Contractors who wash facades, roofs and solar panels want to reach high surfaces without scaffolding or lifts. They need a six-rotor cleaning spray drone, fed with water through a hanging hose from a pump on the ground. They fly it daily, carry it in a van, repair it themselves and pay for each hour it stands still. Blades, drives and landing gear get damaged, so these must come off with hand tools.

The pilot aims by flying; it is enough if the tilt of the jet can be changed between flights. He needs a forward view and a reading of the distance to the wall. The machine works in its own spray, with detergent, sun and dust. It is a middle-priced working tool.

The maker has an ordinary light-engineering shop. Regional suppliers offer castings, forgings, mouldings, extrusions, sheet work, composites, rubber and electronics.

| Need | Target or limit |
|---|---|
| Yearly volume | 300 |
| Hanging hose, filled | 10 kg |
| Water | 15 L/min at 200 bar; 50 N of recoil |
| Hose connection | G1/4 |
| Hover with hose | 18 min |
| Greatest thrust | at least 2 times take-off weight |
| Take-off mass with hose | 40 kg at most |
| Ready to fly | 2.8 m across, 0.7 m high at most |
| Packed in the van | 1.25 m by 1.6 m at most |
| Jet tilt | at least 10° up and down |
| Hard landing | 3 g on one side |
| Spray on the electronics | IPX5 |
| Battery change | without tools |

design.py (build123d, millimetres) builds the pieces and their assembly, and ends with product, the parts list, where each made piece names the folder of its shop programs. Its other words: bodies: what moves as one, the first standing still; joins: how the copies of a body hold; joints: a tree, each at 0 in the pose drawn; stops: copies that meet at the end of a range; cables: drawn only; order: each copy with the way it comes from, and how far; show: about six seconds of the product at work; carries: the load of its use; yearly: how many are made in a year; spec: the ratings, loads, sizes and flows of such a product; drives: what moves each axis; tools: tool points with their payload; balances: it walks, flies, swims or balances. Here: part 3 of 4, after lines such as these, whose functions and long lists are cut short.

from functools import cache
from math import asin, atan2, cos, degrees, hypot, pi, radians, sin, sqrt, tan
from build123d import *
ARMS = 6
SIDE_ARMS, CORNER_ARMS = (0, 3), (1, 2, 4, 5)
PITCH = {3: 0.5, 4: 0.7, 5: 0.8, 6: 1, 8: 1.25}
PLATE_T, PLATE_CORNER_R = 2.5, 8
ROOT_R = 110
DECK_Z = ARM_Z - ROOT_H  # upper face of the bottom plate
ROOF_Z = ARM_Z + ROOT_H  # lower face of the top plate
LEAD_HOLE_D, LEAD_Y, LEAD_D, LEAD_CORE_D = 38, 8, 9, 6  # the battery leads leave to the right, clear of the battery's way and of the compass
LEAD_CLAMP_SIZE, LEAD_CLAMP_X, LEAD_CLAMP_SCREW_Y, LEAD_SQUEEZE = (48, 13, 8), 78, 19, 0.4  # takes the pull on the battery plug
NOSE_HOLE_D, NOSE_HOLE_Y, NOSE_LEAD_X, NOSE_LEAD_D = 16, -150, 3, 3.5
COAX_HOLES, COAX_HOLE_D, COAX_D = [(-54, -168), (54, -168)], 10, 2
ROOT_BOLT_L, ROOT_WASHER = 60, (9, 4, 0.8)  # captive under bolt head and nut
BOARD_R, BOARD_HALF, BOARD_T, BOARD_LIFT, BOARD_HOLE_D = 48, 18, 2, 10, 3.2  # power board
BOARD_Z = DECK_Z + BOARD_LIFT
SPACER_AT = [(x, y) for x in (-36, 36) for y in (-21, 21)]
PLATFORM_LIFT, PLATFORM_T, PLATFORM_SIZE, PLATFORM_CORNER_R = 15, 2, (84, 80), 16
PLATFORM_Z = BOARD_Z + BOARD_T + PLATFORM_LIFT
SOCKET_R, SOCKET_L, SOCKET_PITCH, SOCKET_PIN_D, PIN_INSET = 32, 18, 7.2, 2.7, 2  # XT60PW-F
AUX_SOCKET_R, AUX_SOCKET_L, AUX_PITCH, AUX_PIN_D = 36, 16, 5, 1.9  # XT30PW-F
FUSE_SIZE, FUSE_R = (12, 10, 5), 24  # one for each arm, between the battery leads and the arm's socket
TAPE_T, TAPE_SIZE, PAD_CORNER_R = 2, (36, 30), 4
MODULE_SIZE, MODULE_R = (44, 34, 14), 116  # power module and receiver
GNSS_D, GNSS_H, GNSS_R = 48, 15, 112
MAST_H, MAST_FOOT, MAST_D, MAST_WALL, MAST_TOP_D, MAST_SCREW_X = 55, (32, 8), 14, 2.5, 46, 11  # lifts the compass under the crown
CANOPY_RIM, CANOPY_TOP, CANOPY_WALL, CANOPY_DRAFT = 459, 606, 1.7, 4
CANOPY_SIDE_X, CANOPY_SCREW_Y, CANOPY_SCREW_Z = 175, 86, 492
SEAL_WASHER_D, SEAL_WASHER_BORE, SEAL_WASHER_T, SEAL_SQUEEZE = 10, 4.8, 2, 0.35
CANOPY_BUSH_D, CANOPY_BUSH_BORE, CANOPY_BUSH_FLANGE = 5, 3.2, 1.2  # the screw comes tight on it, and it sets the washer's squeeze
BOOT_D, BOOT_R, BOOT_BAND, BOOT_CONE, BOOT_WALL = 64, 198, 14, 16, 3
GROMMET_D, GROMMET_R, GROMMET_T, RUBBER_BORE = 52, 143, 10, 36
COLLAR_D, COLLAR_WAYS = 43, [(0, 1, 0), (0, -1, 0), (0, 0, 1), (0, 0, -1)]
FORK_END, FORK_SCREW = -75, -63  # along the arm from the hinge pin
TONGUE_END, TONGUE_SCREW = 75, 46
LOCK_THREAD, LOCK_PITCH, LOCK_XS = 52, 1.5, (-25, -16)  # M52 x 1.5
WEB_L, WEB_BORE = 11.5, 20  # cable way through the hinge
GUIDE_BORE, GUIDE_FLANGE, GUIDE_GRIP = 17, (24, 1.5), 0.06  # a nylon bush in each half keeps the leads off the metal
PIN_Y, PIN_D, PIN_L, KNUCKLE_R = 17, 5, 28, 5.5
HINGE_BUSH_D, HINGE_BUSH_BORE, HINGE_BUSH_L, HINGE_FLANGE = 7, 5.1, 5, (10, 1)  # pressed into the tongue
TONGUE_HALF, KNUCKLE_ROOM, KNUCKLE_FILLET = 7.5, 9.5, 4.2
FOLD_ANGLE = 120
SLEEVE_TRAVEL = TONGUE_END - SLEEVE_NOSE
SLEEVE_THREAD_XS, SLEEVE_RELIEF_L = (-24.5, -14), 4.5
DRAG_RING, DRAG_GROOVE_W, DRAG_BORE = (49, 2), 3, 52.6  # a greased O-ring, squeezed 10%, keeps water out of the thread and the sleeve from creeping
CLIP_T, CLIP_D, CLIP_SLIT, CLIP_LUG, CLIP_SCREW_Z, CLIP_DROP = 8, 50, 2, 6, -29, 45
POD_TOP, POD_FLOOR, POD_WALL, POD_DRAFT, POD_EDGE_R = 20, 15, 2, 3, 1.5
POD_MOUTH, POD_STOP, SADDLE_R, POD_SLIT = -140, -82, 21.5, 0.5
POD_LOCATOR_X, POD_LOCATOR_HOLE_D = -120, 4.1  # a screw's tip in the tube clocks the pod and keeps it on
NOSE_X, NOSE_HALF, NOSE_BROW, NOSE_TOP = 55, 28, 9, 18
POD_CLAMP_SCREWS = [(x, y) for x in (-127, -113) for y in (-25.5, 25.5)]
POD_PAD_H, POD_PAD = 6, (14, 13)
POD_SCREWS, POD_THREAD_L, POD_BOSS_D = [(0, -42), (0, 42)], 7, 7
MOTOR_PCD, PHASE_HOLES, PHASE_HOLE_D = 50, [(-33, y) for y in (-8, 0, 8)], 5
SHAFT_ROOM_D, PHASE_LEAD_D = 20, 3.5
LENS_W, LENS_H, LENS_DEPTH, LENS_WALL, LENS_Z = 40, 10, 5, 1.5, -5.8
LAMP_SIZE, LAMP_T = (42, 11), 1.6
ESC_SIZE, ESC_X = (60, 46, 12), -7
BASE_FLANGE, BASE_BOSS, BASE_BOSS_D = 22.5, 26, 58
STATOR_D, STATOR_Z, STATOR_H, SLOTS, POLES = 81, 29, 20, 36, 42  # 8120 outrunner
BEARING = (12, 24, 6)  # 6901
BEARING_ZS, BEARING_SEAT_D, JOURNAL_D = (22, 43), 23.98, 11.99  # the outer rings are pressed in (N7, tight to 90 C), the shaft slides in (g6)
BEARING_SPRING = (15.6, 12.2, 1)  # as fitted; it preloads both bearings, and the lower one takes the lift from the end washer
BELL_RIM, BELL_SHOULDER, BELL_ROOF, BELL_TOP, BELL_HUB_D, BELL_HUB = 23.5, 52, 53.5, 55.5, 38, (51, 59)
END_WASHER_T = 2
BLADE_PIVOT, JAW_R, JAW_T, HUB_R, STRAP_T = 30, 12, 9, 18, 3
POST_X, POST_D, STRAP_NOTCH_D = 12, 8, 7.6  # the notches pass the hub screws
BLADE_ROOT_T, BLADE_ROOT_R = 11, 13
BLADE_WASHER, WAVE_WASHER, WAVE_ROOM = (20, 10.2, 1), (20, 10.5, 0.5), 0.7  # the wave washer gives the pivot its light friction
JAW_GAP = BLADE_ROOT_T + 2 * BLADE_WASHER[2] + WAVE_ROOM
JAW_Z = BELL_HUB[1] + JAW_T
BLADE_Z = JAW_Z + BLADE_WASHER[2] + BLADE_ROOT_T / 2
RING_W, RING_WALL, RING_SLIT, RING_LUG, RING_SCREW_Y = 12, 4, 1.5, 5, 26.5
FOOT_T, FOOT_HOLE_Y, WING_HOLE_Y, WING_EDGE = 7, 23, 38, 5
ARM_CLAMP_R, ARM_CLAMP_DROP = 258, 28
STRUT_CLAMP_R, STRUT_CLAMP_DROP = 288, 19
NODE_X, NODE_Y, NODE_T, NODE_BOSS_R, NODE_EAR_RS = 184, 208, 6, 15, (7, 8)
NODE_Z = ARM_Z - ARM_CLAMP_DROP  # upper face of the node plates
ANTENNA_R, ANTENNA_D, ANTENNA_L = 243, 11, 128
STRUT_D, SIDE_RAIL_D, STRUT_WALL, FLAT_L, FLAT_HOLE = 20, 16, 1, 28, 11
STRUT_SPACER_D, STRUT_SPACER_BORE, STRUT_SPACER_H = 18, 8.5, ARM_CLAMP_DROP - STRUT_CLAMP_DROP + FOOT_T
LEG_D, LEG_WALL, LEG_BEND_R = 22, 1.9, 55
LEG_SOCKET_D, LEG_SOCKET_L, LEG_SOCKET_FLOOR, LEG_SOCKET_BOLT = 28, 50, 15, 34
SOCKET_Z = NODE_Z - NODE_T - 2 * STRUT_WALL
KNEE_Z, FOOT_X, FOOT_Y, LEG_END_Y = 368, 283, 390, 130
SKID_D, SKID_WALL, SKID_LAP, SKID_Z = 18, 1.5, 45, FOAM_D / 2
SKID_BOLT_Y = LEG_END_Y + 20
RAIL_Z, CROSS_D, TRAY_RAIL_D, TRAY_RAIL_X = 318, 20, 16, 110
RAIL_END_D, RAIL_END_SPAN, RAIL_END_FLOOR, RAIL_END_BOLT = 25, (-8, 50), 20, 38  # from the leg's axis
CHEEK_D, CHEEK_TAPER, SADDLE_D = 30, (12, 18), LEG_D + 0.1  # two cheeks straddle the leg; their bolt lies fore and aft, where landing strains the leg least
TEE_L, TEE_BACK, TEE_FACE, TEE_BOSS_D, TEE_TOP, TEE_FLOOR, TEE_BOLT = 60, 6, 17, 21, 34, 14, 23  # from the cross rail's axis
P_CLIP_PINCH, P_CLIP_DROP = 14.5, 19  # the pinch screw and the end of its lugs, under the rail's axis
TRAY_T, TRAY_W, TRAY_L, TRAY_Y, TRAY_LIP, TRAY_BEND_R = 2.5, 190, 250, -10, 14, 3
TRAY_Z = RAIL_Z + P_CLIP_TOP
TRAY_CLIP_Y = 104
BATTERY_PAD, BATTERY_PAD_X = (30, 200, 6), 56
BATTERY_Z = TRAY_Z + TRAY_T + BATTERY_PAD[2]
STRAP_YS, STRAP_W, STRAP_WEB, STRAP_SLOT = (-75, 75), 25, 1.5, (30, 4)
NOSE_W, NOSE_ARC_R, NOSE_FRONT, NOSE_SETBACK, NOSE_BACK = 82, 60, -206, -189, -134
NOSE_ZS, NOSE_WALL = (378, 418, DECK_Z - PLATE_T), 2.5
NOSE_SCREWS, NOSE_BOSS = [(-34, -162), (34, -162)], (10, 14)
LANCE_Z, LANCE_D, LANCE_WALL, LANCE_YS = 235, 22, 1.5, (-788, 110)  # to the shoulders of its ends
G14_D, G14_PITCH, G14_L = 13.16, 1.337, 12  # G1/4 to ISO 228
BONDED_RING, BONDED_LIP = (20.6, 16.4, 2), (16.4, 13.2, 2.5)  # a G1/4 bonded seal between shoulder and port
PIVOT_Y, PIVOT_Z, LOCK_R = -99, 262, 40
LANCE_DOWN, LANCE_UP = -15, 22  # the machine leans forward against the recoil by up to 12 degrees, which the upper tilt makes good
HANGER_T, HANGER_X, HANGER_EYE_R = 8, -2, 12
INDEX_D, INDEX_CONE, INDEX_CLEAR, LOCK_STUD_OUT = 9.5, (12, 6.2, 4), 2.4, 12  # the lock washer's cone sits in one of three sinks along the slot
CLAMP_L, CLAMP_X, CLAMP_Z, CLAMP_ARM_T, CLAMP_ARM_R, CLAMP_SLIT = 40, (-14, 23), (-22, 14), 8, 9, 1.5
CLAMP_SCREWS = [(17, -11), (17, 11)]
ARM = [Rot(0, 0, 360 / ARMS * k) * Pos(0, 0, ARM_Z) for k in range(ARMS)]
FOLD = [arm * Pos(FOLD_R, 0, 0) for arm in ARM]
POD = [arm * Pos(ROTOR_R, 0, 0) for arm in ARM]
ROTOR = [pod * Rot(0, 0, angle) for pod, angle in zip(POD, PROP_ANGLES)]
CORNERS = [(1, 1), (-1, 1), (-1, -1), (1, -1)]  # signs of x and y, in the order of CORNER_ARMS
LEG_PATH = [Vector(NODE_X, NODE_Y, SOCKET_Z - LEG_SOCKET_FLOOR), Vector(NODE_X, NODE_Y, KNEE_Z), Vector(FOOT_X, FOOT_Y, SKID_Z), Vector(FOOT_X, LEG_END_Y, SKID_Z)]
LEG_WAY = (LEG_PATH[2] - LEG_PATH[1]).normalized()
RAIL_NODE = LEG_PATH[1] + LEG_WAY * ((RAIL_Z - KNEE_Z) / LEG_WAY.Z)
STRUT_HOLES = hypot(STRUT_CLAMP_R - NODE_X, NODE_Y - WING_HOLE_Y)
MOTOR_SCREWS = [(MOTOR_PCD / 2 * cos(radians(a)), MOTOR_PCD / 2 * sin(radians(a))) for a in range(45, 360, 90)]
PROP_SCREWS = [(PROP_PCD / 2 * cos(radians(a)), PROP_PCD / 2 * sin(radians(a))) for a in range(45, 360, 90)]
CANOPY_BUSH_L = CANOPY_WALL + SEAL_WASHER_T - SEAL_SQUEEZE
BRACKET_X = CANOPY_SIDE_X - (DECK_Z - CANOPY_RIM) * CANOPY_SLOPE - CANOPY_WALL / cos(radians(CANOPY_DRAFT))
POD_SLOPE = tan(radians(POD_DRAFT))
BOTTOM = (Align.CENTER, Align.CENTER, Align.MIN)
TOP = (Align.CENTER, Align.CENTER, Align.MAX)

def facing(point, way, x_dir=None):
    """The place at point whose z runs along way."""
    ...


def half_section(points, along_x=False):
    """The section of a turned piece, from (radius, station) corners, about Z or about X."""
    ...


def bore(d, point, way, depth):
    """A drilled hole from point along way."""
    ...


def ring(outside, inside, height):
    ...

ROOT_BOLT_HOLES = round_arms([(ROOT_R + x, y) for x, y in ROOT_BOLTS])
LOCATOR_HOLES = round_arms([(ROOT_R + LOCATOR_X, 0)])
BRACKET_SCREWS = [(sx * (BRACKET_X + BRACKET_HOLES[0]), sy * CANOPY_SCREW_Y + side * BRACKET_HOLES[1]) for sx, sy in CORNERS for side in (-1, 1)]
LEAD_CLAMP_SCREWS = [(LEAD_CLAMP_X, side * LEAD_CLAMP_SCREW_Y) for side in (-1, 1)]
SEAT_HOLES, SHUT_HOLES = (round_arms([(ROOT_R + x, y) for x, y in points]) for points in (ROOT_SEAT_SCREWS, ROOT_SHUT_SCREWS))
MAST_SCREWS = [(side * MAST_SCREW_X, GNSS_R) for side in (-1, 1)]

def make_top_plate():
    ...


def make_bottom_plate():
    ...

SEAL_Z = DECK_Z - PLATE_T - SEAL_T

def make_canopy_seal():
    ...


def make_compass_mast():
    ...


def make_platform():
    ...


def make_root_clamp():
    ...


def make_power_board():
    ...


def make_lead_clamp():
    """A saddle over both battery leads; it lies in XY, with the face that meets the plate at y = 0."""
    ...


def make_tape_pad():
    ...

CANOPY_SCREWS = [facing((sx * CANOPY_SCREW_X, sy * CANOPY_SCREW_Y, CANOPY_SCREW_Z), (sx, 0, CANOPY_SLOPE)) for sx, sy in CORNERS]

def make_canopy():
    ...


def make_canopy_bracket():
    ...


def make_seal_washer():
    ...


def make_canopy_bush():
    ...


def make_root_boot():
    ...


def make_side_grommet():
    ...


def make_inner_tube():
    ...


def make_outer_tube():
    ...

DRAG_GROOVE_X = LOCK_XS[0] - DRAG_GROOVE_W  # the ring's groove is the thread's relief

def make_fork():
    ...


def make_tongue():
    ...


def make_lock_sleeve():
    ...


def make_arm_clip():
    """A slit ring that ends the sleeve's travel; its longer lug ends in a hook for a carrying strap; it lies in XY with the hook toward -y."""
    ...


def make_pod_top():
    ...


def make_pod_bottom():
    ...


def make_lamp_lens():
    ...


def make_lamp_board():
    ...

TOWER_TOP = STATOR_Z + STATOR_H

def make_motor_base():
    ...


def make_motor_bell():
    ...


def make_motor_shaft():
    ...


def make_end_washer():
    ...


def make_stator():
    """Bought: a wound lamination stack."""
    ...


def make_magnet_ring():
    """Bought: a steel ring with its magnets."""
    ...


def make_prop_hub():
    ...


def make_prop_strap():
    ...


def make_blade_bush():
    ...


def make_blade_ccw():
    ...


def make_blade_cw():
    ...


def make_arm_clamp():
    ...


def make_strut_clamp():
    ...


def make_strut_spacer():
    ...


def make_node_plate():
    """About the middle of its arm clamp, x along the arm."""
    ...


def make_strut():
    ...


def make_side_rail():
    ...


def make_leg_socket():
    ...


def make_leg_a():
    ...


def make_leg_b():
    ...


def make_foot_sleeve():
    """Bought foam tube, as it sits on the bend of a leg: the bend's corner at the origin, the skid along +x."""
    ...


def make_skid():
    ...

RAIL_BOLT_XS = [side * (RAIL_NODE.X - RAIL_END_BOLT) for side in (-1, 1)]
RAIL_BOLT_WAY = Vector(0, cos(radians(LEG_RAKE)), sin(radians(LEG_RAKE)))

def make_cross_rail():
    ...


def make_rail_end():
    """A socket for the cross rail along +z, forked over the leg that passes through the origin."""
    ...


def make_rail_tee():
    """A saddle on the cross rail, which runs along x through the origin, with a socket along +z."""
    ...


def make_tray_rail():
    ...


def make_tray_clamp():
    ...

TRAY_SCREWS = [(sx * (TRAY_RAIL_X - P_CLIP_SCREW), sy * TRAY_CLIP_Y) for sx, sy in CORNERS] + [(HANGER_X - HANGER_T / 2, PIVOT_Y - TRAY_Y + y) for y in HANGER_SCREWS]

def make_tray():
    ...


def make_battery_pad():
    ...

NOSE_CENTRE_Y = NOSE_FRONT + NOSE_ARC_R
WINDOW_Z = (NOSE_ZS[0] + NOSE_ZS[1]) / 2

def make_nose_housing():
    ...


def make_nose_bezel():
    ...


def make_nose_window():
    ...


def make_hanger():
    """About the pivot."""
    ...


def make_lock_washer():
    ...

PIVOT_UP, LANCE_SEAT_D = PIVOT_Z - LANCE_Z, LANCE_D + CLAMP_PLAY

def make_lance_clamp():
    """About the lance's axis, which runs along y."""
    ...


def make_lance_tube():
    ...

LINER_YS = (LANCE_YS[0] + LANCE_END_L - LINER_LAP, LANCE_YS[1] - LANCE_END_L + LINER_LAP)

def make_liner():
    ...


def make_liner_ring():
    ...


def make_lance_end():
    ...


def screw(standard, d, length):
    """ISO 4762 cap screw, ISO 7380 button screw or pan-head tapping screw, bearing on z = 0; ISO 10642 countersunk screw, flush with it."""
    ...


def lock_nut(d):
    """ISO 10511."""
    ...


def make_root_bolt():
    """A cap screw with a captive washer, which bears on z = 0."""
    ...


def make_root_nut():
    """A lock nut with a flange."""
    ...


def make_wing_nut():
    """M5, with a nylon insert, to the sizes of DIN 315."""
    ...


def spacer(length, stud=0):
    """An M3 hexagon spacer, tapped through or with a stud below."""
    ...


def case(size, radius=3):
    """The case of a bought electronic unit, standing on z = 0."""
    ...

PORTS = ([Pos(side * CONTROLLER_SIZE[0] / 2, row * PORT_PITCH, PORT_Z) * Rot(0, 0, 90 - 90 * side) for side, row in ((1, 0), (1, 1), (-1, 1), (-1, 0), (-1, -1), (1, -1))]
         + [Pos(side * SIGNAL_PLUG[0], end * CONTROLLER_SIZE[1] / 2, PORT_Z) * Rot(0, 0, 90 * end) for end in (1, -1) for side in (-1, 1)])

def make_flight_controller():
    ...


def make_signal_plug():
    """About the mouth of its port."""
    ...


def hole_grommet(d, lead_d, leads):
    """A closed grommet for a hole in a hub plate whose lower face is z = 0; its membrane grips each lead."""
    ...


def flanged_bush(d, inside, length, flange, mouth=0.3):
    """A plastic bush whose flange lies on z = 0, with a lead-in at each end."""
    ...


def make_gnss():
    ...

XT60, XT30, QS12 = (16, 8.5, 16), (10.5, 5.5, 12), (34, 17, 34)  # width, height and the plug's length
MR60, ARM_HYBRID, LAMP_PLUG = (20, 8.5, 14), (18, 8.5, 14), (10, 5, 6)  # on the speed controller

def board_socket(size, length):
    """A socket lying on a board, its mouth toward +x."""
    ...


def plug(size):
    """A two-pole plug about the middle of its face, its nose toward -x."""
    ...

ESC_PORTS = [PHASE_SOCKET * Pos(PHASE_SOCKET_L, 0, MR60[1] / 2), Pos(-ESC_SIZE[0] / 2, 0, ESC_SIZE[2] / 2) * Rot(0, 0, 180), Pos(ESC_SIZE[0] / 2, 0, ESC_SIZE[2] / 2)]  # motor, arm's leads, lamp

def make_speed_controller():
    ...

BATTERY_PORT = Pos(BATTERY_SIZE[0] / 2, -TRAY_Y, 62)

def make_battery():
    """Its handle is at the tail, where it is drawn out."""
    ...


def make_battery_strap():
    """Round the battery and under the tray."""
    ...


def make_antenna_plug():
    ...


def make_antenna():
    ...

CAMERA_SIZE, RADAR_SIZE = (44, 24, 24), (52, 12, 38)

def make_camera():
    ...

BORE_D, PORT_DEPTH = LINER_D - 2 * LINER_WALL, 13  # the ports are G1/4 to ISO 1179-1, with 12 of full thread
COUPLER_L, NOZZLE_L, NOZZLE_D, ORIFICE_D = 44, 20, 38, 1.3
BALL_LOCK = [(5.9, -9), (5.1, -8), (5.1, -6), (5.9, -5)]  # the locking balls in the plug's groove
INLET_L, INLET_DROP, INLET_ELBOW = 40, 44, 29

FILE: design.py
def make_coupler():
    """G1/4 female at z = 0, quarter-inch quick socket at the far end."""
    with BuildPart() as body:
        with BuildSketch():
            RegularPolygon(24 / 2, 6, major_radius=False)
        extrude(amount=14)
        revolve(half_section([(0, 14), (11, 14), (11, 18), (15, 18), (15, 22), (14, 23), (14, 35), (15, 36), (15, 41), (12, 42), (12, COUPLER_L), (0, COUPLER_L)]), Axis.Z)
        add([bore(G14_D, (0, 0, 0), (0, 0, 1), PORT_DEPTH), bore(BORE_D, (0, 0, 0), (0, 0, 1), COUPLER_L), bore(11.8, (0, 0, COUPLER_L), (0, 0, -1), 18)], mode=Mode.SUBTRACT)
        revolve(half_section([(r, COUPLER_L + z) for r, z in BALL_LOCK]), Axis.Z)
    return body.part


def make_nozzle():
    with BuildPart() as nozzle:
        revolve(half_section([(BORE_D / 2, -18), (5.9, -18), *BALL_LOCK, (5.9, 1), (4.9, 1), (4.9, NOZZLE_L - 3), (5.9, NOZZLE_L - 3), (5.9, NOZZLE_L - 1), (ORIFICE_D / 2, NOZZLE_L - 1), (ORIFICE_D / 2, NOZZLE_L - 4), (BORE_D / 2, NOZZLE_L - 9)]), Axis.Z)
    return nozzle.part


def make_nozzle_guard():
    with BuildPart() as guard:
        revolve(half_section([(5.9, NOZZLE_L - 3), (4.9, NOZZLE_L - 3), (4.9, 1), (11, 1), (12, 11), (NOZZLE_D / 2, 16), (NOZZLE_D / 2, NOZZLE_L), (8, NOZZLE_L), (5.9, NOZZLE_L - 1)]), Axis.Z)
    return guard.part


def make_inlet():
    """An elbow with a G1/4 union at z = 0 and a G1/4 port for the hose toward -y."""
    elbow = (0, 0, INLET_ELBOW)
    with BuildPart() as body:
        with BuildSketch():
            RegularPolygon(19 / 2, 6, major_radius=False)
        extrude(amount=INLET_L)
        add([bore(16, elbow, (0, -1, 0), INLET_DROP), bore(22, (0, -INLET_DROP, elbow[2]), (0, 1, 0), 14)])
        add([bore(G14_D, (0, 0, 0), (0, 0, 1), PORT_DEPTH), bore(BORE_D, (0, 0, 0), (0, 0, 1), elbow[2] + 4), bore(7, elbow, (0, -1, 0), INLET_DROP),
             bore(G14_D, (0, -INLET_DROP, elbow[2]), (0, 1, 0), G14_L)], mode=Mode.SUBTRACT)
    return body.part


def o_ring(inside, cord):
    with BuildPart() as seal:
        Torus((inside + cord) / 2, cord / 2)
    return seal.part


def make_hose_eye():
    """M6 eye bolt."""
    with BuildPart() as eye:
        Cylinder(3, 10, align=TOP)
        Cone(9, 6, 6, align=BOTTOM)
        with Locations((0, 0, 15)):
            Torus(11, 3, rotation=(0, 90, 0))
    return eye.part


# ================================================================ Places of the copies
FLIP, ALONG_X, ALONG_Y = Rot(180, 0, 0), Rot(0, 90, 0), Rot(0, 0, 90)
UPRIGHT = Plane.YZ.location  # stands a flat piece across an arm
UP, DOWN = Vector(0, 0, 1), Vector(0, 0, -1)


def each(frames, *places):
    """Every place in every frame."""
    return [frame * place for frame in frames for place in places]


def at(points, z, turn=Location()):
    return [Pos(x, y, z) * turn for x, y in points]


def turned_to(point, way):
    """The point with its signs, or the direction, taken to one of the CORNERS."""
    return Vector(point.X * way[0], point.Y * way[1], point.Z)


CORNER_FRAMES, SIDE_FRAMES = [ARM[k] for k in CORNER_ARMS], [ARM[k] for k in SIDE_ARMS]
BLADES = [Pos(0, 0, BLADE_Z) * Rot(0, 0, a) * Pos(BLADE_PIVOT, 0, 0) for a in (0, 180)]
PIVOTS = [(BLADE_PIVOT, 0), (-BLADE_PIVOT, 0)]
STRAP_Z = JAW_Z + JAW_GAP
LENS = Pos(NOSE_X - POD_WALL + LENS_Z * POD_SLOPE, 0, LENS_Z) * Rot(0, POD_DRAFT, 0) * UPRIGHT * Pos(0, 0, -LENS_WALL)
ESC_Z = POD_WALL - POD_FLOOR
ESC = Pos(ESC_X, 0, ESC_Z)
BRACKETS = [Pos(sx * BRACKET_X, sy * CANOPY_SCREW_Y, DECK_Z) * Rot(0, 0, 90 - 90 * sx) for sx, sy in CORNERS]
BOARD = Pos(0, 0, BOARD_Z + BOARD_T)
SPOKES = [BOARD * Rot(0, 0, 360 / ARMS * k) for k in range(ARMS)]
CONTROLLER_Z = PLATFORM_Z + PLATFORM_T + TAPE_T
PADS = [Pos(0, 0, CONTROLLER_Z - TAPE_T), Pos(0, MODULE_R, DECK_Z), Pos(0, -MODULE_R, DECK_Z), Pos(0, GNSS_R, ROOF_Z + PLATE_T + MAST_H)]
ON_PAD = Pos(0, 0, TAPE_T)
NODES = [Vector(sx * NODE_X, sy * NODE_Y, 0) for sx, sy in CORNERS]
NODE_PLATES = [arm * Pos(ARM_CLAMP_R, 0, -ARM_CLAMP_DROP - NODE_T / 2) * (Location() if sx * sy > 0 else FLIP) for arm, (sx, sy) in zip(CORNER_FRAMES, CORNERS)]
STRUTS = [facing(node + UP * (NODE_Z + STRUT_SPACER_H + STRUT_WALL), UP, turned_to(Vector(STRUT_CLAMP_R, WING_HOLE_Y), c) - node) for node, c in zip(NODES, CORNERS)]
HALF_TURNS = [Location(), Rot(0, 0, 180)]
RINGS = [arm * Pos(ARM_CLAMP_R, 0, 0) * HALF_TURNS[sx * sy < 0] * Pos(-RING_W / 2, 0, 0) * UPRIGHT for arm, (sx, sy) in zip(CORNER_FRAMES, CORNERS)]
STRUT_RINGS = [arm * Pos(STRUT_CLAMP_R - RING_W / 2, 0, 0) * UPRIGHT for arm in SIDE_FRAMES]
FEET = [facing(turned_to(LEG_PATH[2], c), Vector(0, -c[1], 0).cross(-turned_to(LEG_WAY, c)), (0, -c[1], 0)) for c in CORNERS]
RAIL_ENDS = [facing(turned_to(RAIL_NODE, c), (-c[0], 0, 0), turned_to(Vector(0, LEG_WAY.Y, LEG_WAY.Z), c)) for c in CORNERS]
ANTENNAS = each(CORNER_FRAMES[2:], Pos(ANTENNA_R, 0, -ARM_CLAMP_DROP - NODE_T))
TRAY_CLAMPS = [Pos(sx * TRAY_RAIL_X, TRAY_Y + sy * TRAY_CLIP_Y, RAIL_Z) * Rot(0, 0, 90 * sx) for sx, sy in CORNERS]
TEES = [facing((sx * TRAY_RAIL_X, sy * RAIL_NODE.Y, RAIL_Z), (0, -sy, 0), (1, 0, 0)) for sx, sy in CORNERS]
TRAY = Pos(0, TRAY_Y, TRAY_Z)
BATTERY_PLUG = Pos(0, TRAY_Y, BATTERY_Z) * BATTERY_PORT
CAMERA = Pos(0, NOSE_SETBACK + NOSE_WALL + 18, NOSE_ZS[0] + NOSE_WALL)
RADAR = Pos(0, NOSE_SETBACK + NOSE_WALL + RADAR_SIZE[1] / 2, NOSE_ZS[1] + 2)
LANCE = Pos(0, PIVOT_Y, LANCE_Z)
LANCE_LOCK = LANCE * Pos(HANGER_X - HANGER_T + (INDEX_D - INDEX_CONE[1]) / 2, 0, PIVOT_UP + LOCK_R) * ALONG_X * FLIP
LANCE_ENDS = [facing((0, y, LANCE_Z), (0, way, 0), (-way, 0, 0)) for y, way in zip(LANCE_YS, (-1, 1))]
COUPLER, INLET = each(LANCE_ENDS, Pos(0, 0, BONDED_RING[2]))
NOZZLE = COUPLER * Pos(0, 0, COUPLER_L)
CROSS_BOLTS = ([facing(node + UP * (SOCKET_Z - LEG_SOCKET_BOLT), (sx, 0, 0)) for node, (sx, sy) in zip(NODES, CORNERS)], LEG_SOCKET_D), \
    ([facing((sx * FOOT_X, sy * SKID_BOLT_Y, SKID_Z), (sx, 0, 0)) for sx, sy in CORNERS], LEG_D), \
    ([facing(turned_to(Vector(RAIL_BOLT_XS[1], RAIL_NODE.Y, RAIL_Z), c), turned_to(RAIL_BOLT_WAY, c)) for c in CORNERS], RAIL_END_D), \
    ([facing(turned_to(RAIL_NODE, c), turned_to(RAIL_BOLT_WAY, c)) for c in CORNERS], CHEEK_D)
CROSS_HEADS, CROSS_NUTS = ([[place * turn * Pos(0, 0, d / 2) for place in places] for places, d in CROSS_BOLTS] for turn in (Location(), FLIP))

# Screws in metal threads go in with medium thread locker; nuts have nylon inserts. The M3 pinch screws take 0.5 N m, the bolts across the gear's tubes 1.5 N m.
SCREWS = {
    "Locating screw": ("ISO4762", 3, 8), "Deck screw": ("ISO7380", 3, 6), "Canopy screw": ("ISO7380", 3, 8), "Nose screw": ("TAPPING", 2.9, 13),
    "Collar screw": ("ISO7380", 3, 5), "Clip screw": ("ISO4762", 3, 14), "Pod clamp screw": ("ISO4762", 4, 14), "Pod screw": ("ISO4762", 3, 20), "Motor screw": ("ISO7380", 4, 8),
    "Shaft screw": ("ISO7380", 5, 10), "Hub screw": ("ISO4762", 4, 16), "Strap screw": ("ISO7380", 4, 10), "Blade bolt": ("ISO7380", 5, 25),
    "Pinch screw": ("ISO4762", 3, 12), "Node screw": ("ISO4762", 4, 12), "Strut screw": ("ISO4762", 4, 8), "Leg bolt": ("ISO4762", 8, 40), "Socket bolt": ("ISO7380", 4, 35),
    "Skid bolt": ("ISO7380", 4, 30), "Rail bolt": ("ISO7380", 4, 35), "Saddle bolt": ("ISO7380", 4, 40), "Tee bolt": ("ISO7380", 4, 25), "Tray screw": ("ISO7380", 4, 8), "Hanger screw": ("ISO7380", 4, 10),
    "Pivot bolt": ("ISO4762", 6, 25), "Lock stud": ("ISO7380", 5, 30), "Lance screw": ("ISO4762", 4, 35), "Lead clamp screw": ("TAPPING", 2.9, 13),
    "Seat screw": ("ISO10642", 3, 6), "Shut screw": ("ISO4762", 3, 30), "Mast screw": ("TAPPING", 2.9, 9.5), "Pod locating screw": ("ISO7380", 4, 6),
}


def copies(piece, places):
    return [place * piece for place in places]


def screws(name, places):
    return copies(screw(*SCREWS[name]), places)


if __name__ == "__main__":
    assembly = Compound(children=[
        Pos(0, 0, DECK_Z - PLATE_T) * make_bottom_plate(),  # Bottom plate-1
        Pos(0, 0, SEAL_Z) * make_canopy_seal(),  # Canopy seal-1
        Pos(0, 0, ROOF_Z) * make_top_plate(),  # Top plate-1
        *copies(make_root_clamp(), each(ARM, Pos(ROOT_R, 0, 0) * FLIP, Pos(ROOT_R, 0, 0))),  # Root clamp
        *screws("Seat screw", at(SEAT_HOLES, DECK_Z - PLATE_T, FLIP)),  # Seat screw
        *screws("Shut screw", at(SHUT_HOLES, ROOF_Z)),  # Shut screw
        *copies(make_root_bolt(), at(ROOT_BOLT_HOLES, ROOF_Z + PLATE_T)),  # Root bolt
        *copies(make_root_nut(), at(ROOT_BOLT_HOLES, DECK_Z - PLATE_T, FLIP)),  # Root nut
        Pos(0, 0, DECK_Z - PLATE_T) * hole_grommet(LEAD_HOLE_D, LEAD_D, [(0, -LEAD_Y), (0, LEAD_Y)]),  # Lead grommet-1
        Pos(0, NOSE_HOLE_Y, DECK_Z - PLATE_T) * hole_grommet(NOSE_HOLE_D, NOSE_LEAD_D, [(-NOSE_LEAD_X, 0), (NOSE_LEAD_X, 0)]),  # Nose grommet-1
        *copies(hole_grommet(COAX_HOLE_D, COAX_D, [(0, 0)]), at(COAX_HOLES, DECK_Z - PLATE_T)),  # Coax grommet
        Pos(LEAD_CLAMP_X - LEAD_CLAMP_SIZE[2] / 2, 0, DECK_Z - PLATE_T) * UPRIGHT * make_lead_clamp(),  # Lead clamp-1
        *screws("Lead clamp screw", at(LEAD_CLAMP_SCREWS, DECK_Z)),  # Lead clamp screw
        *screws("Locating screw", at(LOCATOR_HOLES, ROOF_Z + PLATE_T)),  # Locating screw
        *copies(spacer(BOARD_LIFT), at(SPACER_AT, DECK_Z)),  # Board spacer
        Pos(0, 0, BOARD_Z) * make_power_board(),  # Power board-1
        *copies(board_socket(XT60, SOCKET_L), each(SPOKES, Pos(SOCKET_R, 0, 0))),  # Arm socket
        *copies(plug(XT60), each(SPOKES, Pos(SOCKET_R + SOCKET_L, 0, XT60[1] / 2))),  # Arm plug
        *copies(case(FUSE_SIZE, 1), each(SPOKES, Pos(FUSE_R, 0, 0))),  # Arm fuse
        BOARD * ALONG_Y * Pos(AUX_SOCKET_R, 0, 0) * board_socket(XT30, AUX_SOCKET_L),  # Module socket-1
        BOARD * ALONG_Y * Pos(AUX_SOCKET_R + AUX_SOCKET_L, 0, XT30[1] / 2) * plug(XT30),  # Module plug-1
        *copies(spacer(PLATFORM_LIFT, 6), at(SPACER_AT, BOARD_Z + BOARD_T)),  # Platform spacer
        Pos(0, 0, PLATFORM_Z) * make_platform(),  # Platform-1
        *screws("Deck screw", at(SPACER_AT, DECK_Z - PLATE_T, FLIP) + at(SPACER_AT, PLATFORM_Z + PLATFORM_T) + at(BRACKET_SCREWS, DECK_Z - PLATE_T, FLIP)),  # Deck screw
        *copies(make_tape_pad(), PADS),  # Tape pad
        PADS[0] * ON_PAD * make_flight_controller(),  # Flight controller-1
        *copies(make_signal_plug(), each([PADS[0] * ON_PAD], *PORTS)),  # Signal plug

        PADS[1] * ON_PAD * case(MODULE_SIZE),  # Power module-1
        PADS[2] * ON_PAD * case(MODULE_SIZE),  # Receiver-1
        Pos(0, GNSS_R, ROOF_Z + PLATE_T) * make_compass_mast(),  # Compass mast-1
        *screws("Mast screw", at(MAST_SCREWS, ROOF_Z, FLIP)),  # Mast screw
        PADS[3] * ON_PAD * make_gnss(),  # Satellite receiver-1
        Location() * make_canopy(),  # Canopy-1
        *copies(make_canopy_bracket(), BRACKETS),  # Canopy bracket
        *copies(make_seal_washer(), each(CANOPY_SCREWS, Pos(0, 0, -SEAL_SQUEEZE))),  # Seal washer
        *copies(make_canopy_bush(), each(CANOPY_SCREWS, Pos(0, 0, -CANOPY_WALL))),  # Canopy bush
        *screws("Canopy screw", each(CANOPY_SCREWS, Pos(0, 0, CANOPY_BUSH_L + CANOPY_BUSH_FLANGE - CANOPY_WALL))),  # Canopy screw
        *copies(make_root_boot(), each(CORNER_FRAMES, Pos(BOOT_R, 0, 0) * ALONG_X)),  # Root boot
        *copies(make_side_grommet(), each(SIDE_FRAMES, Pos(GROMMET_R, 0, 0) * ALONG_X)),  # Side grommet

        *copies(make_inner_tube(), ARM),  # Inner tube
        *copies(make_fork(), FOLD),  # Fork
        *copies(o_ring(*DRAG_RING), each(FOLD, Pos(DRAG_GROOVE_X + DRAG_GROOVE_W / 2, 0, 0) * ALONG_X)),  # Drag ring
        *copies(make_tongue(), FOLD),  # Tongue
        *copies(Cylinder(PIN_D / 2, PIN_L, align=BOTTOM), each(FOLD, Pos(0, PIN_Y, -PIN_L / 2))),  # Hinge pin
        *copies(flanged_bush(HINGE_BUSH_D + 0.04, HINGE_BUSH_BORE, HINGE_BUSH_L - HINGE_FLANGE[1], HINGE_FLANGE), each(FOLD, *[facing((0, PIN_Y, side * TONGUE_HALF), (0, 0, side)) for side in (1, -1)])),  # Hinge bush
        *copies(flanged_bush(WEB_BORE + GUIDE_GRIP, GUIDE_BORE, WEB_L - 0.5, GUIDE_FLANGE, 0.8), each(FOLD, *[facing((side * WEB_L, 0, 0), (side, 0, 0)) for side in (-1, 1)])),  # Lead guide
        *screws("Collar screw", each(FOLD, *[facing(Vector(x, 0, 0) + Vector(side) * (COLLAR_D / 2), side) for x in (FORK_SCREW, TONGUE_SCREW) for side in COLLAR_WAYS])),  # Collar screw
        *copies(make_lock_sleeve(), FOLD),  # Lock sleeve
        *copies(make_outer_tube(), ARM),  # Outer tube
        *copies(make_arm_clip(), each(FOLD, Pos(TONGUE_END, 0, 0) * UPRIGHT)),  # Arm clip
        *screws("Clip screw", each(FOLD, facing((TONGUE_END + CLIP_T / 2, -CLIP_SLIT / 2 - CLIP_LUG, CLIP_SCREW_Z), (0, -1, 0)))),  # Clip screw

        *copies(make_pod_top(), POD),  # Pod top
        *copies(make_pod_bottom(), each(POD, FLIP)),  # Pod bottom
        *screws("Pod clamp screw", each(POD, *at(POD_CLAMP_SCREWS, POD_PAD_H))),  # Pod clamp screw
        *screws("Pod screw", each(POD, *at(POD_SCREWS, -POD_FLOOR, FLIP))),  # Pod screw
        *screws("Pod locating screw", each(POD, Pos(POD_LOCATOR_X, 0, SADDLE_R))),  # Pod locating screw
        *copies(make_speed_controller(), each(POD, ESC)),  # Speed controller
        *copies(plug(MR60), each(POD, ESC * ESC_PORTS[0])),  # Phase plug
        *copies(plug(ARM_HYBRID), each(POD, ESC * ESC_PORTS[1])),  # Controller plug
        *copies(plug(LAMP_PLUG), each(POD, ESC * ESC_PORTS[2])),  # Lamp plug
        *copies(make_lamp_lens(), each(POD, LENS)),  # Lamp lens
        *copies(make_lamp_board(), each(POD, LENS * Pos(0, 0, -LAMP_T))),  # Lamp board
        *copies(make_motor_base(), POD),  # Motor base
        *screws("Motor screw", each(POD, *at(MOTOR_SCREWS, POD_TOP - POD_WALL, FLIP))),  # Motor screw
        *copies(ring(PHASE_HOLE_D + 0.2, PHASE_LEAD_D, BASE_FLANGE - POD_TOP + POD_WALL + 2), each(POD, *at(PHASE_HOLES, POD_TOP - POD_WALL - 1))),  # Lead bush
        *copies(make_stator(), POD),  # Stator
        *copies(ring(BEARING[1], 15.9, BEARING[2]), each(POD, *[Pos(0, 0, z) for z in BEARING_ZS])),  # Bearing outer ring
        *copies(ring(15.8, BEARING[0], BEARING[2]), each(POD, *[Pos(0, 0, z) for z in BEARING_ZS])),  # Bearing inner ring
        *copies(ring(*BEARING_SPRING), each(ROTOR, Pos(0, 0, TOWER_TOP))),  # Bearing spring
        *copies(make_motor_shaft(), ROTOR),  # Motor shaft
        *copies(make_motor_bell(), ROTOR),  # Motor bell
        *copies(make_magnet_ring(), ROTOR),  # Magnet ring
        *copies(make_end_washer(), each(ROTOR, Pos(0, 0, BEARING_ZS[0] - END_WASHER_T))),  # End washer
        *screws("Shaft screw", each(ROTOR, Pos(0, 0, BEARING_ZS[0] - END_WASHER_T) * FLIP)),  # Shaft screw

        *copies(make_prop_hub(), each(ROTOR, Pos(0, 0, BELL_HUB[1]))),  # Prop hub
        *screws("Hub screw", each(ROTOR, *at(PROP_SCREWS, JAW_Z))),  # Hub screw
        *copies(make_blade_bush(), each(ROTOR, *at(PIVOTS, JAW_Z))),  # Blade bush
        *copies(ring(*BLADE_WASHER), each(ROTOR, *at(PIVOTS, JAW_Z), *at(PIVOTS, BLADE_Z + BLADE_ROOT_T / 2))),  # Blade washer
        *copies(ring(*WAVE_WASHER), each(ROTOR, *at(PIVOTS, STRAP_Z - WAVE_ROOM))),  # Wave washer
        *copies(make_blade_ccw(), each(ROTOR[0::2], *BLADES)),  # Blade CCW
        *copies(make_blade_cw(), each(ROTOR[1::2], *BLADES)),  # Blade CW
        *copies(make_prop_strap(), each(ROTOR, Pos(0, 0, STRAP_Z))),  # Prop strap
        *screws("Strap screw", each(ROTOR, *at([(-POST_X, 0), (POST_X, 0)], STRAP_Z + STRAP_T))),  # Strap screw
        *screws("Blade bolt", each(ROTOR, *at(PIVOTS, STRAP_Z + STRAP_T))),  # Blade bolt

        *copies(make_arm_clamp(), RINGS),  # Arm clamp
        *copies(make_strut_clamp(), STRUT_RINGS),  # Strut clamp
        *screws("Pinch screw", each(RINGS + STRUT_RINGS, facing((RING_SCREW_Y, RING_SLIT / 2 + RING_LUG, RING_W / 2), (0, 1, 0))) + each(TRAY_CLAMPS, facing((0, -RING_SLIT / 2 - RING_LUG, -P_CLIP_PINCH), (0, -1, 0)))),  # Pinch screw
        *copies(make_node_plate(), NODE_PLATES),  # Node plate
        *screws("Node screw", each(CORNER_FRAMES, *at([(ARM_CLAMP_R, -FOOT_HOLE_Y), (ARM_CLAMP_R, FOOT_HOLE_Y)], -ARM_CLAMP_DROP - NODE_T, FLIP))),  # Node screw
        *copies(make_antenna(), ANTENNAS),  # Antenna
        *copies(make_antenna_plug(), each(ANTENNAS, Pos(0, 0, NODE_T))),  # Antenna plug
        *copies(make_strut_spacer(), [Pos(node + UP * NODE_Z) for node in NODES]),  # Strut spacer
        *copies(make_strut(), STRUTS),  # Strut
        *screws("Strut screw", each(STRUTS, Pos(STRUT_HOLES, 0, STRUT_WALL))),  # Strut screw
        *copies(make_side_rail(), each(HALF_TURNS, Pos(NODE_X, -NODE_Y, SOCKET_Z + STRUT_WALL) * ALONG_Y)),  # Side rail
        *copies(make_leg_socket(), [Pos(node + UP * SOCKET_Z) for node in NODES]),  # Leg socket
        *screws("Leg bolt", each(STRUTS, Pos(0, 0, STRUT_WALL))),  # Leg bolt
        *copies(make_leg_a(), HALF_TURNS),  # Leg A
        *copies(make_leg_b(), HALF_TURNS),  # Leg B
        *copies(make_foot_sleeve(), FEET),  # Foot sleeve
        *copies(make_skid(), each(HALF_TURNS, Pos(FOOT_X, 0, SKID_Z) * ALONG_Y)),  # Skid
        *copies(make_rail_end(), RAIL_ENDS),  # Rail end
        *copies(make_cross_rail(), each(HALF_TURNS, Pos(0, RAIL_NODE.Y, RAIL_Z))),  # Cross rail
        *screws("Socket bolt", CROSS_HEADS[0]),  # Socket bolt
        *screws("Skid bolt", CROSS_HEADS[1]),  # Skid bolt
        *screws("Rail bolt", CROSS_HEADS[2]),  # Rail bolt
        *screws("Saddle bolt", CROSS_HEADS[3]),  # Saddle bolt
        *copies(lock_nut(4), sum(CROSS_NUTS, [])),  # Gear nut
        *copies(make_rail_tee(), TEES),  # Rail tee
        *screws("Tee bolt", each(TEES, *at([(-TEE_BOLT, 0), (TEE_BOLT, 0)], -CROSS_D / 2, FLIP))),  # Tee bolt
        *copies(make_tray_rail(), each(HALF_TURNS, Pos(TRAY_RAIL_X, 0, RAIL_Z) * ALONG_Y)),  # Tray rail
        *copies(make_tray_clamp(), TRAY_CLAMPS),  # Tray clamp
        TRAY * make_tray(),  # Tray-1
        *screws("Tray screw", each([TRAY], *at(TRAY_SCREWS[:4], TRAY_T))),  # Tray screw
        *copies(make_battery_pad(), each([TRAY], *at([(-BATTERY_PAD_X, 0), (BATTERY_PAD_X, 0)], TRAY_T))),  # Battery pad
        Pos(0, TRAY_Y, BATTERY_Z) * make_battery(),  # Battery-1
        *copies(make_battery_strap(), each([TRAY], *[Pos(0, y, 0) for y in STRAP_YS])),  # Battery strap
        BATTERY_PLUG * plug(QS12),  # Battery plug-1

        Location() * make_nose_housing(),  # Nose housing-1
        Pos(0, NOSE_CENTRE_Y, WINDOW_Z) * make_nose_bezel(),  # Nose bezel-1
        Pos(0, NOSE_CENTRE_Y, WINDOW_Z) * make_nose_window(),  # Nose window-1
        *screws("Nose screw", at(NOSE_SCREWS, DECK_Z)),  # Nose screw
        CAMERA * make_camera(),  # Camera-1
        RADAR * case(RADAR_SIZE),  # Radar-1

        Pos(0, PIVOT_Y, PIVOT_Z) * make_hanger(),  # Hanger-1
        *screws("Hanger screw", each([TRAY], *at(TRAY_SCREWS[4:], TRAY_T))),  # Hanger screw
        LANCE * make_lance_clamp(),  # Lance clamp-1
        *screws("Pivot bolt", [LANCE * Pos(HANGER_X + CLAMP_ARM_T, 0, PIVOT_UP) * ALONG_X]),  # Pivot bolt
        LANCE * Pos(HANGER_X - HANGER_T, 0, PIVOT_UP) * ALONG_X * FLIP * lock_nut(6),  # Pivot nut-1
        *screws("Lock stud", [LANCE * Pos(HANGER_X + CLAMP_ARM_T, 0, PIVOT_UP + LOCK_R) * ALONG_X]),  # Lock stud
        LANCE_LOCK * make_lock_washer(),  # Lock washer-1
        LANCE_LOCK * Pos(0, 0, INDEX_CONE[2]) * make_wing_nut(),  # Wing nut-1
        *screws("Lance screw", each([LANCE], *at(CLAMP_SCREWS, CLAMP_Z[0], FLIP))),  # Lance screw
        LANCE * Pos(0, 0, CLAMP_Z[0]) * FLIP * make_hose_eye(),  # Hose eye-1
        Pos(0, 0, LANCE_Z) * ALONG_Y * make_lance_tube(),  # Lance tube-1
        Pos(0, 0, LANCE_Z) * ALONG_Y * make_liner(),  # Liner-1
        *copies(make_liner_ring(), [facing((0, LINER_YS[0] + (LINER_YS[1] - LINER_YS[0]) * third / 3, LANCE_Z), (0, 1, 0)) for third in (1, 2)]),  # Liner ring
        *copies(make_lance_end(), LANCE_ENDS),  # Lance end
        *copies(ring(*BONDED_RING), LANCE_ENDS),  # Seal ring
        *copies(ring(*BONDED_LIP), each(LANCE_ENDS, Pos(0, 0, (BONDED_RING[2] - BONDED_LIP[2]) / 2))),  # Seal lip
        COUPLER * make_coupler(),  # Coupler-1
        NOZZLE * make_nozzle(),  # Nozzle-1
        NOZZLE * make_nozzle_guard(),  # Nozzle guard-1
        INLET * make_inlet(),  # Inlet-1
    ])


# ================================================================ The product
def of(name, k, per=1):
    """The copies of a piece on arm k."""
    return [f"{name}-{k * per + j + 1}" for j in range(per)]


def one(name, k):
    return f"{name}-{k + 1}"


def every(name, count, start=0):
    return [f"{name}-{j + 1}" for j in range(start, start + count)]


def blade_name(k, j):
    return f"Blade {'CW' if k % 2 else 'CCW'}-{k // 2 * 2 + j + 1}"


def xyz(vector):
    return [round(v, 4) + 0.0 for v in vector]


def point(frame, x=0, y=0, z=0):
    return xyz((frame * Pos(x, y, z)).position)


def way(frame, x=0, y=0, z=0):
    return xyz((frame * Pos(x, y, z)).position - frame.position)


def made(name, material, finish, **more):
    return {name: {"folder": name.lower().replace(" ", "_"), "material": material, "finish": finish, **more}}


def bought(name, what, finish, material, grams, **more):
    return {name: {"bought": what, "finish": finish, "material": material, "grams": grams, **more}}


def thread(male, d, pitch, start, end):
    return {"male": male, "d": d, "pitch": pitch, "from": list(start), "to": list(end)}


BLACK, CARBON, STEEL, YELLOW, BLADE_GREY = "#1b1c1e anodised aluminium", "#26282b plastic", "stainless steel", "#e8b414 plastic", "#4e5256 plastic"
ALLOY, EXTRUDED, SHEET, STAINLESS = "aluminium 6061-T6", "aluminium 6063-T6", "aluminium 5052-H32", "stainless steel 304"
LAMINATE = "phenolic laminate"
ARM_LAMINATE = "carbon fibre laminate"  # 70 GPa along the tube, with a glass ply inside and outside
BLADE_NYLON = "PA6-GF30"
MOTOR = "frameless brushless outrunner motor 8120, 100 rpm/V, 51.8 V 60 A peak, potted"
SEALED_BEARING = "ball bearing 6901 2RS C3, 12 x 24 x 6"
BONDED_SEAL = "bonded seal G1/4, stainless ring with EPDM lip, 40 MPa"
NOZZLE_SET = "1/4 in ball-lock quick coupler G1/4 with 0 degree nozzle size 045, 28 MPa"  # 15 L/min at 20 MPa, with 50 N of recoil

PIECES = {
    **made("Bottom plate", LAMINATE, CARBON), **made("Top plate", LAMINATE, CARBON), **made("Platform", LAMINATE, CARBON),
    **made("Root clamp", EXTRUDED, BLACK), **made("Power board", "FR4", "black"), **made("Tape pad", "foam", "grey foam"), **made("Lead clamp", "acetal (POM)", "black plastic"),
    **made("Canopy seal", "foam", "black foam"), **made("Compass mast", "PA12", "black plastic"),  # the seal is closed-cell EPDM sponge, sticky on one face
    **made("Canopy", "ABS", "#f00a1e paint"), **made("Canopy bracket", SHEET, BLACK), **made("Canopy bush", ALLOY, BLACK), **made("Seal washer", "rubber EPDM", "black rubber"),
    **made("Root boot", "rubber EPDM", "black rubber"), **made("Side grommet", "rubber EPDM", "black rubber"),
    **made("Inner tube", ARM_LAMINATE, CARBON), **made("Outer tube", ARM_LAMINATE, CARBON),
    **made("Fork", ALLOY, BLACK, threads=[thread(True, LOCK_THREAD, LOCK_PITCH, (LOCK_XS[1], 0, 0), (LOCK_XS[0], 0, 0))]), **made("Tongue", ALLOY, BLACK),
    **made("Lock sleeve", ALLOY, BLACK, threads=[thread(False, LOCK_THREAD, LOCK_PITCH, (SLEEVE_THREAD_XS[0], 0, 0), (SLEEVE_THREAD_XS[1], 0, 0))]),
    **made("Arm clip", "acetal (POM)", "black plastic"),
    **made("Pod top", "aluminium A380", "#17181a paint"), **made("Pod bottom", "aluminium A380", "#17181a paint"), **made("Lamp lens", "PC", "#eeeee6 plastic"), **made("Lamp board", "FR4", "white"),
    **made("Motor base", ALLOY, BLACK), **made("Motor bell", ALLOY, BLACK), **made("Motor shaft", "stainless steel 303", STEEL), **made("End washer", STAINLESS, STEEL),
    **made("Prop hub", ALLOY, BLACK), **made("Prop strap", ALLOY, BLACK), **made("Blade bush", "stainless steel 303", STEEL),
    **made("Blade CCW", BLADE_NYLON, BLADE_GREY), **made("Blade CW", BLADE_NYLON, BLADE_GREY),
    **made("Arm clamp", ALLOY, BLACK), **made("Strut clamp", ALLOY, BLACK), **made("Node plate", ALLOY, BLACK), **made("Strut", EXTRUDED, BLACK), **made("Side rail", EXTRUDED, BLACK),
    **made("Strut spacer", ALLOY, BLACK), **made("Leg socket", ALLOY, BLACK), **made("Leg A", ALLOY, BLACK), **made("Leg B", ALLOY, BLACK), **made("Skid", ALLOY, BLACK),
    **made("Rail end", ALLOY, BLACK), **made("Cross rail", ALLOY, BLACK), **made("Rail tee", ALLOY, BLACK), **made("Tray rail", ALLOY, BLACK),
    **made("Tray clamp", EXTRUDED, "aluminium"), **made("Tray", SHEET, BLACK), **made("Battery pad", "foam", "black foam"),
    **made("Nose housing", "PA12", "black plastic"), **made("Nose bezel", "PA12", "#b9c2bc plastic"), **made("Nose window", "PC", "#0d2118 plastic"),
    **made("Hanger", ALLOY, BLACK), **made("Lance clamp", ALLOY, BLACK), **made("Lance tube", LAMINATE, CARBON), **made("Liner", STAINLESS, STEEL), **made("Lance end", STAINLESS, STEEL),
    **made("Liner ring", "rubber EPDM", "black rubber"), **made("Lock washer", "stainless steel 303", STEEL),

    **{name: {"bought": f"{standard} {'M' * (standard != 'TAPPING')}{d}x{length}", "finish": STEEL} for name, (standard, d, length) in SCREWS.items()},
    **{name: {"bought": what, "finish": STEEL} for name, what in (("Gear nut", "ISO10511 M4"), ("Pivot nut", "ISO7040 M6"), ("Wave washer", "DIN137 M10"))},
    "Drag ring": {"bought": f"ORING {DRAG_RING[0]}x{DRAG_RING[1]}", "material": "rubber EPDM"},  # with silicone grease
    **bought("Blade washer", "polymer thrust washer 10 x 20 x 1", "black plastic", "acetal (POM)", 0.3),
    **bought("Hinge bush", "flanged polymer plain bearing 5 x 7 x 5", "grey plastic", "acetal (POM)", 0.2), **bought("Lead guide", f"nylon cable bush for a {WEB_BORE} mm hole", "black plastic", "PA6", 1.7),
    **bought("Bearing spring", "wave spring washer 12.2 x 15.6, 2 free, 50 N at 1", STEEL, "stainless spring steel 301", 0.2),
    **bought("Seal ring", BONDED_SEAL, STEEL, STAINLESS, 1.9), **bought("Seal lip", BONDED_SEAL, "black rubber", "rubber EPDM", 0.2),
    **bought("Root bolt", f"socket cap screw M4 x {ROOT_BOLT_L} with captive washer, stainless", STEEL, STAINLESS, 6.8, threads=[thread(True, 4, PITCH[4], (0, 0, ROOT_WASHER[2] + 20 - ROOT_BOLT_L), (0, 0, ROOT_WASHER[2] - ROOT_BOLT_L))]),
    **bought("Root nut", "flanged nut M4 with nylon insert, stainless", STEEL, STAINLESS, 1.3, threads=[thread(False, 4, PITCH[4], (0, 0, 0), (0, 0, ROOT_WASHER[2] + 5))]),
    **bought("Wing nut", "wing nut M5 with nylon insert, stainless, blackened", "blackened steel", STAINLESS, 3.7, threads=[thread(False, 5, PITCH[5], (0, 0, 0), (0, 0, 6.5))]),
    **bought("Hinge pin", f"hardened stainless dowel pin ISO 8734, {PIN_D} m6 x {PIN_L}", STEEL, "stainless steel 420", 4.6),
    **bought("Lead grommet", f"sealing grommet for a {LEAD_HOLE_D} mm hole and two {LEAD_D} mm cables", "black rubber", "rubber EPDM", 6),
    **bought("Nose grommet", f"sealing grommet for a {NOSE_HOLE_D} mm hole and two {NOSE_LEAD_D} mm cables", "black rubber", "rubber EPDM", 1.5),
    **bought("Coax grommet", f"sealing grommet for a {COAX_HOLE_D} mm hole and a {COAX_D} mm cable", "black rubber", "rubber EPDM", 0.8),
    **bought("Bearing outer ring", SEALED_BEARING, "steel", "bearing steel 100Cr6", 7), **bought("Bearing inner ring", SEALED_BEARING, "steel", "bearing steel 100Cr6", 4),
    **bought("Stator", MOTOR, "copper", "electrical steel M270-35A", 300), **bought("Magnet ring", MOTOR, "steel", "mild steel S235", 105),
    **bought("Speed controller", "potted brushless speed controller 14S 80 A, IPX7, with 12 V lamp output and sealed sockets", "black plastic", "PC", 90),
    **bought("Phase plug", "MR60 keyed three-pole plug, 60 A, sealed", YELLOW, "PA6", 4), **bought("Controller plug", "XT60 keyed plug with three signal pins, 60 A, sealed", YELLOW, "PA6", 5),
    **bought("Lamp plug", "JST JWPF keyed two-pole plug, 3 A, sealed", "white plastic", "PA6", 0.6), **bought("Antenna plug", "MMCX right-angle coaxial plug, sealed", "brass", "brass C360", 1),
    **bought("Board spacer", "hexagon spacer M3x10, female", "brass", "brass C360", 1.6, threads=[thread(False, 3, 0.5, (0, 0, 0), (0, 0, BOARD_LIFT))]),
    **bought("Platform spacer", "hexagon spacer M3x15, male and female", "brass", "brass C360", 3, threads=[thread(False, 3, 0.5, (0, 0, PLATFORM_LIFT), (0, 0, PLATFORM_LIFT - 8)), thread(True, 3, 0.5, (0, 0, 0), (0, 0, -6))]),
    **bought("Arm fuse", "surface-mount fuse 80 A, 75 V DC", "white plastic", "PA6", 2),
    **bought("Arm socket", "XT60PW-F board socket, 60 A", YELLOW, "PA6", 4), **bought("Arm plug", "XT60 cable plug, 60 A", YELLOW, "PA6", 4),
    **bought("Module socket", "XT30PW-F board socket, 15 A", YELLOW, "PA6", 1.5), **bought("Module plug", "XT30 cable plug, 15 A", YELLOW, "PA6", 1.5),
    **bought("Lead bush", "silicone cable bush for a 5 mm hole", "black rubber", "silicone", 0.1),
    **bought("Signal plug", "JST GH keyed plug, 1 A", "white plastic", "PA6", 0.3),
    **bought("Battery plug", "QS12 anti-spark plug, 250 A, 400 A peak", "black plastic", "PA6", 45),
    **bought("Flight controller", "flight controller 5 V 3 W with gyroscopes, accelerometers and barometer", "aluminium", ALLOY, 90),
    **bought("Power module", "power module 14S to 5 V 3 A and 12 V 3 A, fused, with voltage sensing", "black plastic", "ABS", 40),
    **bought("Receiver", "2.4 GHz control, telemetry and video receiver 12 V 3 W", "black plastic", "ABS", 35),
    **bought("Satellite receiver", "RTK satellite receiver with compass and status lamp 5 V 1 W", "black plastic", "ABS", 45),
    **bought("Antenna", "2.4 GHz rod antenna with M6 stud and MMCX socket", "black rubber", "ABS", 16, threads=[thread(True, 6, 1, (0, 0, 0), (0, 0, NODE_T))]),
    **bought("Camera", "120 degree camera with 6 W lamp, 12 V, IP67", "black plastic", "ABS", 40), **bought("Radar", "millimetre-wave distance radar 5 V 2 W, CAN, IP67", "black plastic", "ABS", 45),
    **bought("Battery", "semi-solid lithium battery pack 14S 51.8 V 30 Ah 1554 Wh, 5 C, 10 C peak, with protection board, fuse and thermistor", "#1c1f20 plastic", "ABS", 6000),  # cells of 290 Wh/kg
    **bought("Battery strap", "hook-and-loop battery strap 25 x 750", "black fabric", "fabric", 20, flexible=True),
    **bought("Foot sleeve", "NBR foam tube 21 x 12.5, 270 long", "black foam", "foam", 30),
    **bought("Hose eye", "eye bolt M6, stainless", STEEL, STAINLESS, 22, threads=[thread(True, 6, 1, (0, 0, 0), (0, 0, -10))]),
    **bought("Coupler", NOZZLE_SET, "brass", "brass CW617N", 110, threads=[thread(False, G14_D, G14_PITCH, (0, 0, 0), (0, 0, PORT_DEPTH))]),
    **bought("Nozzle", NOZZLE_SET, STEEL, STAINLESS, 22), **bought("Nozzle guard", NOZZLE_SET, "#d0101e plastic", "PA6", 8),
    **bought("Inlet", "swivel elbow G1/4, stainless, 28 MPa", STEEL, STAINLESS, 120, threads=[thread(False, G14_D, G14_PITCH, (0, 0, 0), (0, 0, PORT_DEPTH)), thread(False, G14_D, G14_PITCH, (0, -INLET_DROP, INLET_ELBOW), (0, G14_L - INLET_DROP, INLET_ELBOW))]),
}
PIECES["Lance end"]["threads"] = [thread(True, G14_D, G14_PITCH, (0, 0, G14_L), (0, 0, 2.5))]

# ---------------------------------------------------------------- Bodies, joins and joints
LEGS = ["Leg A-1", "Leg B-2", "Leg A-2", "Leg B-1"]  # in the order of CORNERS
UNLOCKED = 360 * SLEEVE_TRAVEL / LOCK_PITCH
SPIN = [1 - 2 * (k % 2) for k in range(ARMS)]
NUMBERS, POD_PLUGS = range(1, ARMS + 1), ("Phase plug", "Controller plug", "Lamp plug")
BLADE_SWING = (-104.5, 112)  # of an anticlockwise blade, to where it meets its post
BODIES, JOINS, JOINTS, STOPS = {"frame": ["Bottom plate-1"]}, [], [], []

for k, n in enumerate(NUMBERS):
    on_arm = lambda *pieces: [copy for name, per in pieces for copy in of(name, k, per)]
    BODIES[f"arm {n}"] = of("Collar screw", k, 8)[4:] + of("Lead guide", k, 2)[1:] + on_arm(
        ("Tongue", 1), ("Outer tube", 1), ("Arm clip", 1), ("Clip screw", 1), ("Pod top", 1), ("Pod bottom", 1), ("Pod clamp screw", 4), ("Pod screw", 2), ("Speed controller", 1),
        ("Lamp lens", 1), ("Lamp board", 1), ("Motor base", 1), ("Motor screw", 4), ("Lead bush", 3), ("Stator", 1), ("Bearing outer ring", 2),
        ("Hinge bush", 2), ("Pod locating screw", 1), *[(name, 1) for name in POD_PLUGS])
    BODIES[f"sleeve {n}"] = of("Lock sleeve", k)
    BODIES[f"rotor {n}"] = on_arm(
        ("Motor bell", 1), ("Motor shaft", 1), ("Magnet ring", 1), ("Bearing inner ring", 2), ("End washer", 1), ("Shaft screw", 1), ("Prop hub", 1), ("Hub screw", 4), ("Blade bush", 2),
        ("Blade washer", 4), ("Wave washer", 2), ("Bearing spring", 1), ("Prop strap", 1), ("Strap screw", 2), ("Blade bolt", 2))
    JOINS += [[one(a, k), one(b, k), how] for a, b, how in (
        ("Inner tube", "Fork", "glue"), ("Outer tube", "Tongue", "glue"), ("Hinge pin", "Fork", "press"), ("Arm clip", "Outer tube", "clamp"), ("Pod top", "Outer tube", "clamp"),
        ("Pod bottom", "Outer tube", "clamp"), ("Speed controller", "Pod bottom", "glue"), ("Lamp lens", "Pod bottom", "glue"), ("Lamp board", "Lamp lens", "glue"),
        ("Stator", "Motor base", "glue"), ("Magnet ring", "Motor bell", "glue"), ("Motor shaft", "Motor bell", "press"))]
    JOINS += [[half, one("Inner tube", k), "clamp"] for half in of("Root clamp", k, 2)] + [[one(name, k), "Power board-1", "solder"] for name in ("Arm socket", "Arm fuse")]
    JOINS += [[copy, one(seat, k), "press"] for name, seat in (("Bearing outer ring", "Motor base"), ("Hinge bush", "Tongue")) for copy in of(name, k, 2)]
    JOINS += [[guide, one(half, k), "press"] for guide, half in zip(of("Lead guide", k, 2), ("Fork", "Tongue"))]
    JOINS += [[bush, one("Pod top", k), "press"] for bush in of("Lead bush", k, 3)]
    JOINTS += [
        {"name": f"fold {n}", "type": "hinge", "on": "frame", "moves": f"arm {n}", "at": point(FOLD[k], y=PIN_Y), "axis": [0, 0, 1], "range": [0, FOLD_ANGLE],
         "after": {f"lock {n}": UNLOCKED, f"blade {n}a": 90, f"blade {n}b": -90}, "holds_by": [one("Tongue", k), one("Fork", k)]},
        {"name": f"lock {n}", "type": "screw", "on": f"arm {n}", "moves": f"sleeve {n}", "at": point(FOLD[k]), "axis": way(FOLD[k], x=1), "pitch": LOCK_PITCH, "range": [0, UNLOCKED], "comes_out": True,
         "holds_by": [one("Drag ring", k), one("Lock sleeve", k)]},
        {"name": f"rotor {n}", "type": "hinge", "on": f"arm {n}", "moves": f"rotor {n}", "at": point(POD[k], z=STATOR_Z), "axis": [0, 0, 1]}]
    STOPS += [{"joint": f"fold {n}", "at": angle, "between": [one("Tongue", k), one("Fork", k)]} for angle in (0, FOLD_ANGLE)]
    for j, letter in enumerate("ab"):
        BODIES[f"blade {n}{letter}"] = [blade_name(k, j)]
        swing = sorted(SPIN[k] * angle for angle in BLADE_SWING)
        JOINTS.append({"name": f"blade {n}{letter}", "type": "hinge", "on": f"rotor {n}", "moves": f"blade {n}{letter}", "at": point(ROTOR[k] * BLADES[j]), "axis": [0, 0, 1], "range": swing,
                       "holds_by": [of("Blade washer", k, 4)[2 + j], blade_name(k, j)]})
        STOPS += [{"joint": f"blade {n}{letter}", "at": angle, "between": [blade_name(k, j), one("Prop hub", k)]} for angle in swing]

BODIES["lance"] = ["Lance clamp-1", "Pivot bolt-1", "Pivot nut-1", "Lock stud-1", *every("Lance screw", 2), "Hose eye-1", "Lance tube-1", "Liner-1", *every("Liner ring", 2), *every("Lance end", 2),
                   *every("Seal ring", 2), *every("Seal lip", 2), "Coupler-1", "Nozzle-1", "Nozzle guard-1", "Inlet-1"]
BODIES["lance lock"], RELEASED = ["Wing nut-1", "Lock washer-1"], 360 * INDEX_CLEAR / PITCH[5]
JOINTS.append({"name": "lance", "type": "hinge", "on": "frame", "moves": "lance", "at": [0, PIVOT_Y, PIVOT_Z], "axis": [-1, 0, 0], "range": [LANCE_DOWN, LANCE_UP], "after": {"lance lock": RELEASED},
               "holds_by": ["Lock washer-1", "Hanger-1"]})
JOINTS.append({"name": "lance lock", "type": "screw", "on": "lance", "moves": "lance lock", "at": point(LANCE_LOCK), "axis": [-1, 0, 0], "pitch": PITCH[5], "range": [0, 360 * LOCK_STUD_OUT / PITCH[5]], "comes_out": True})
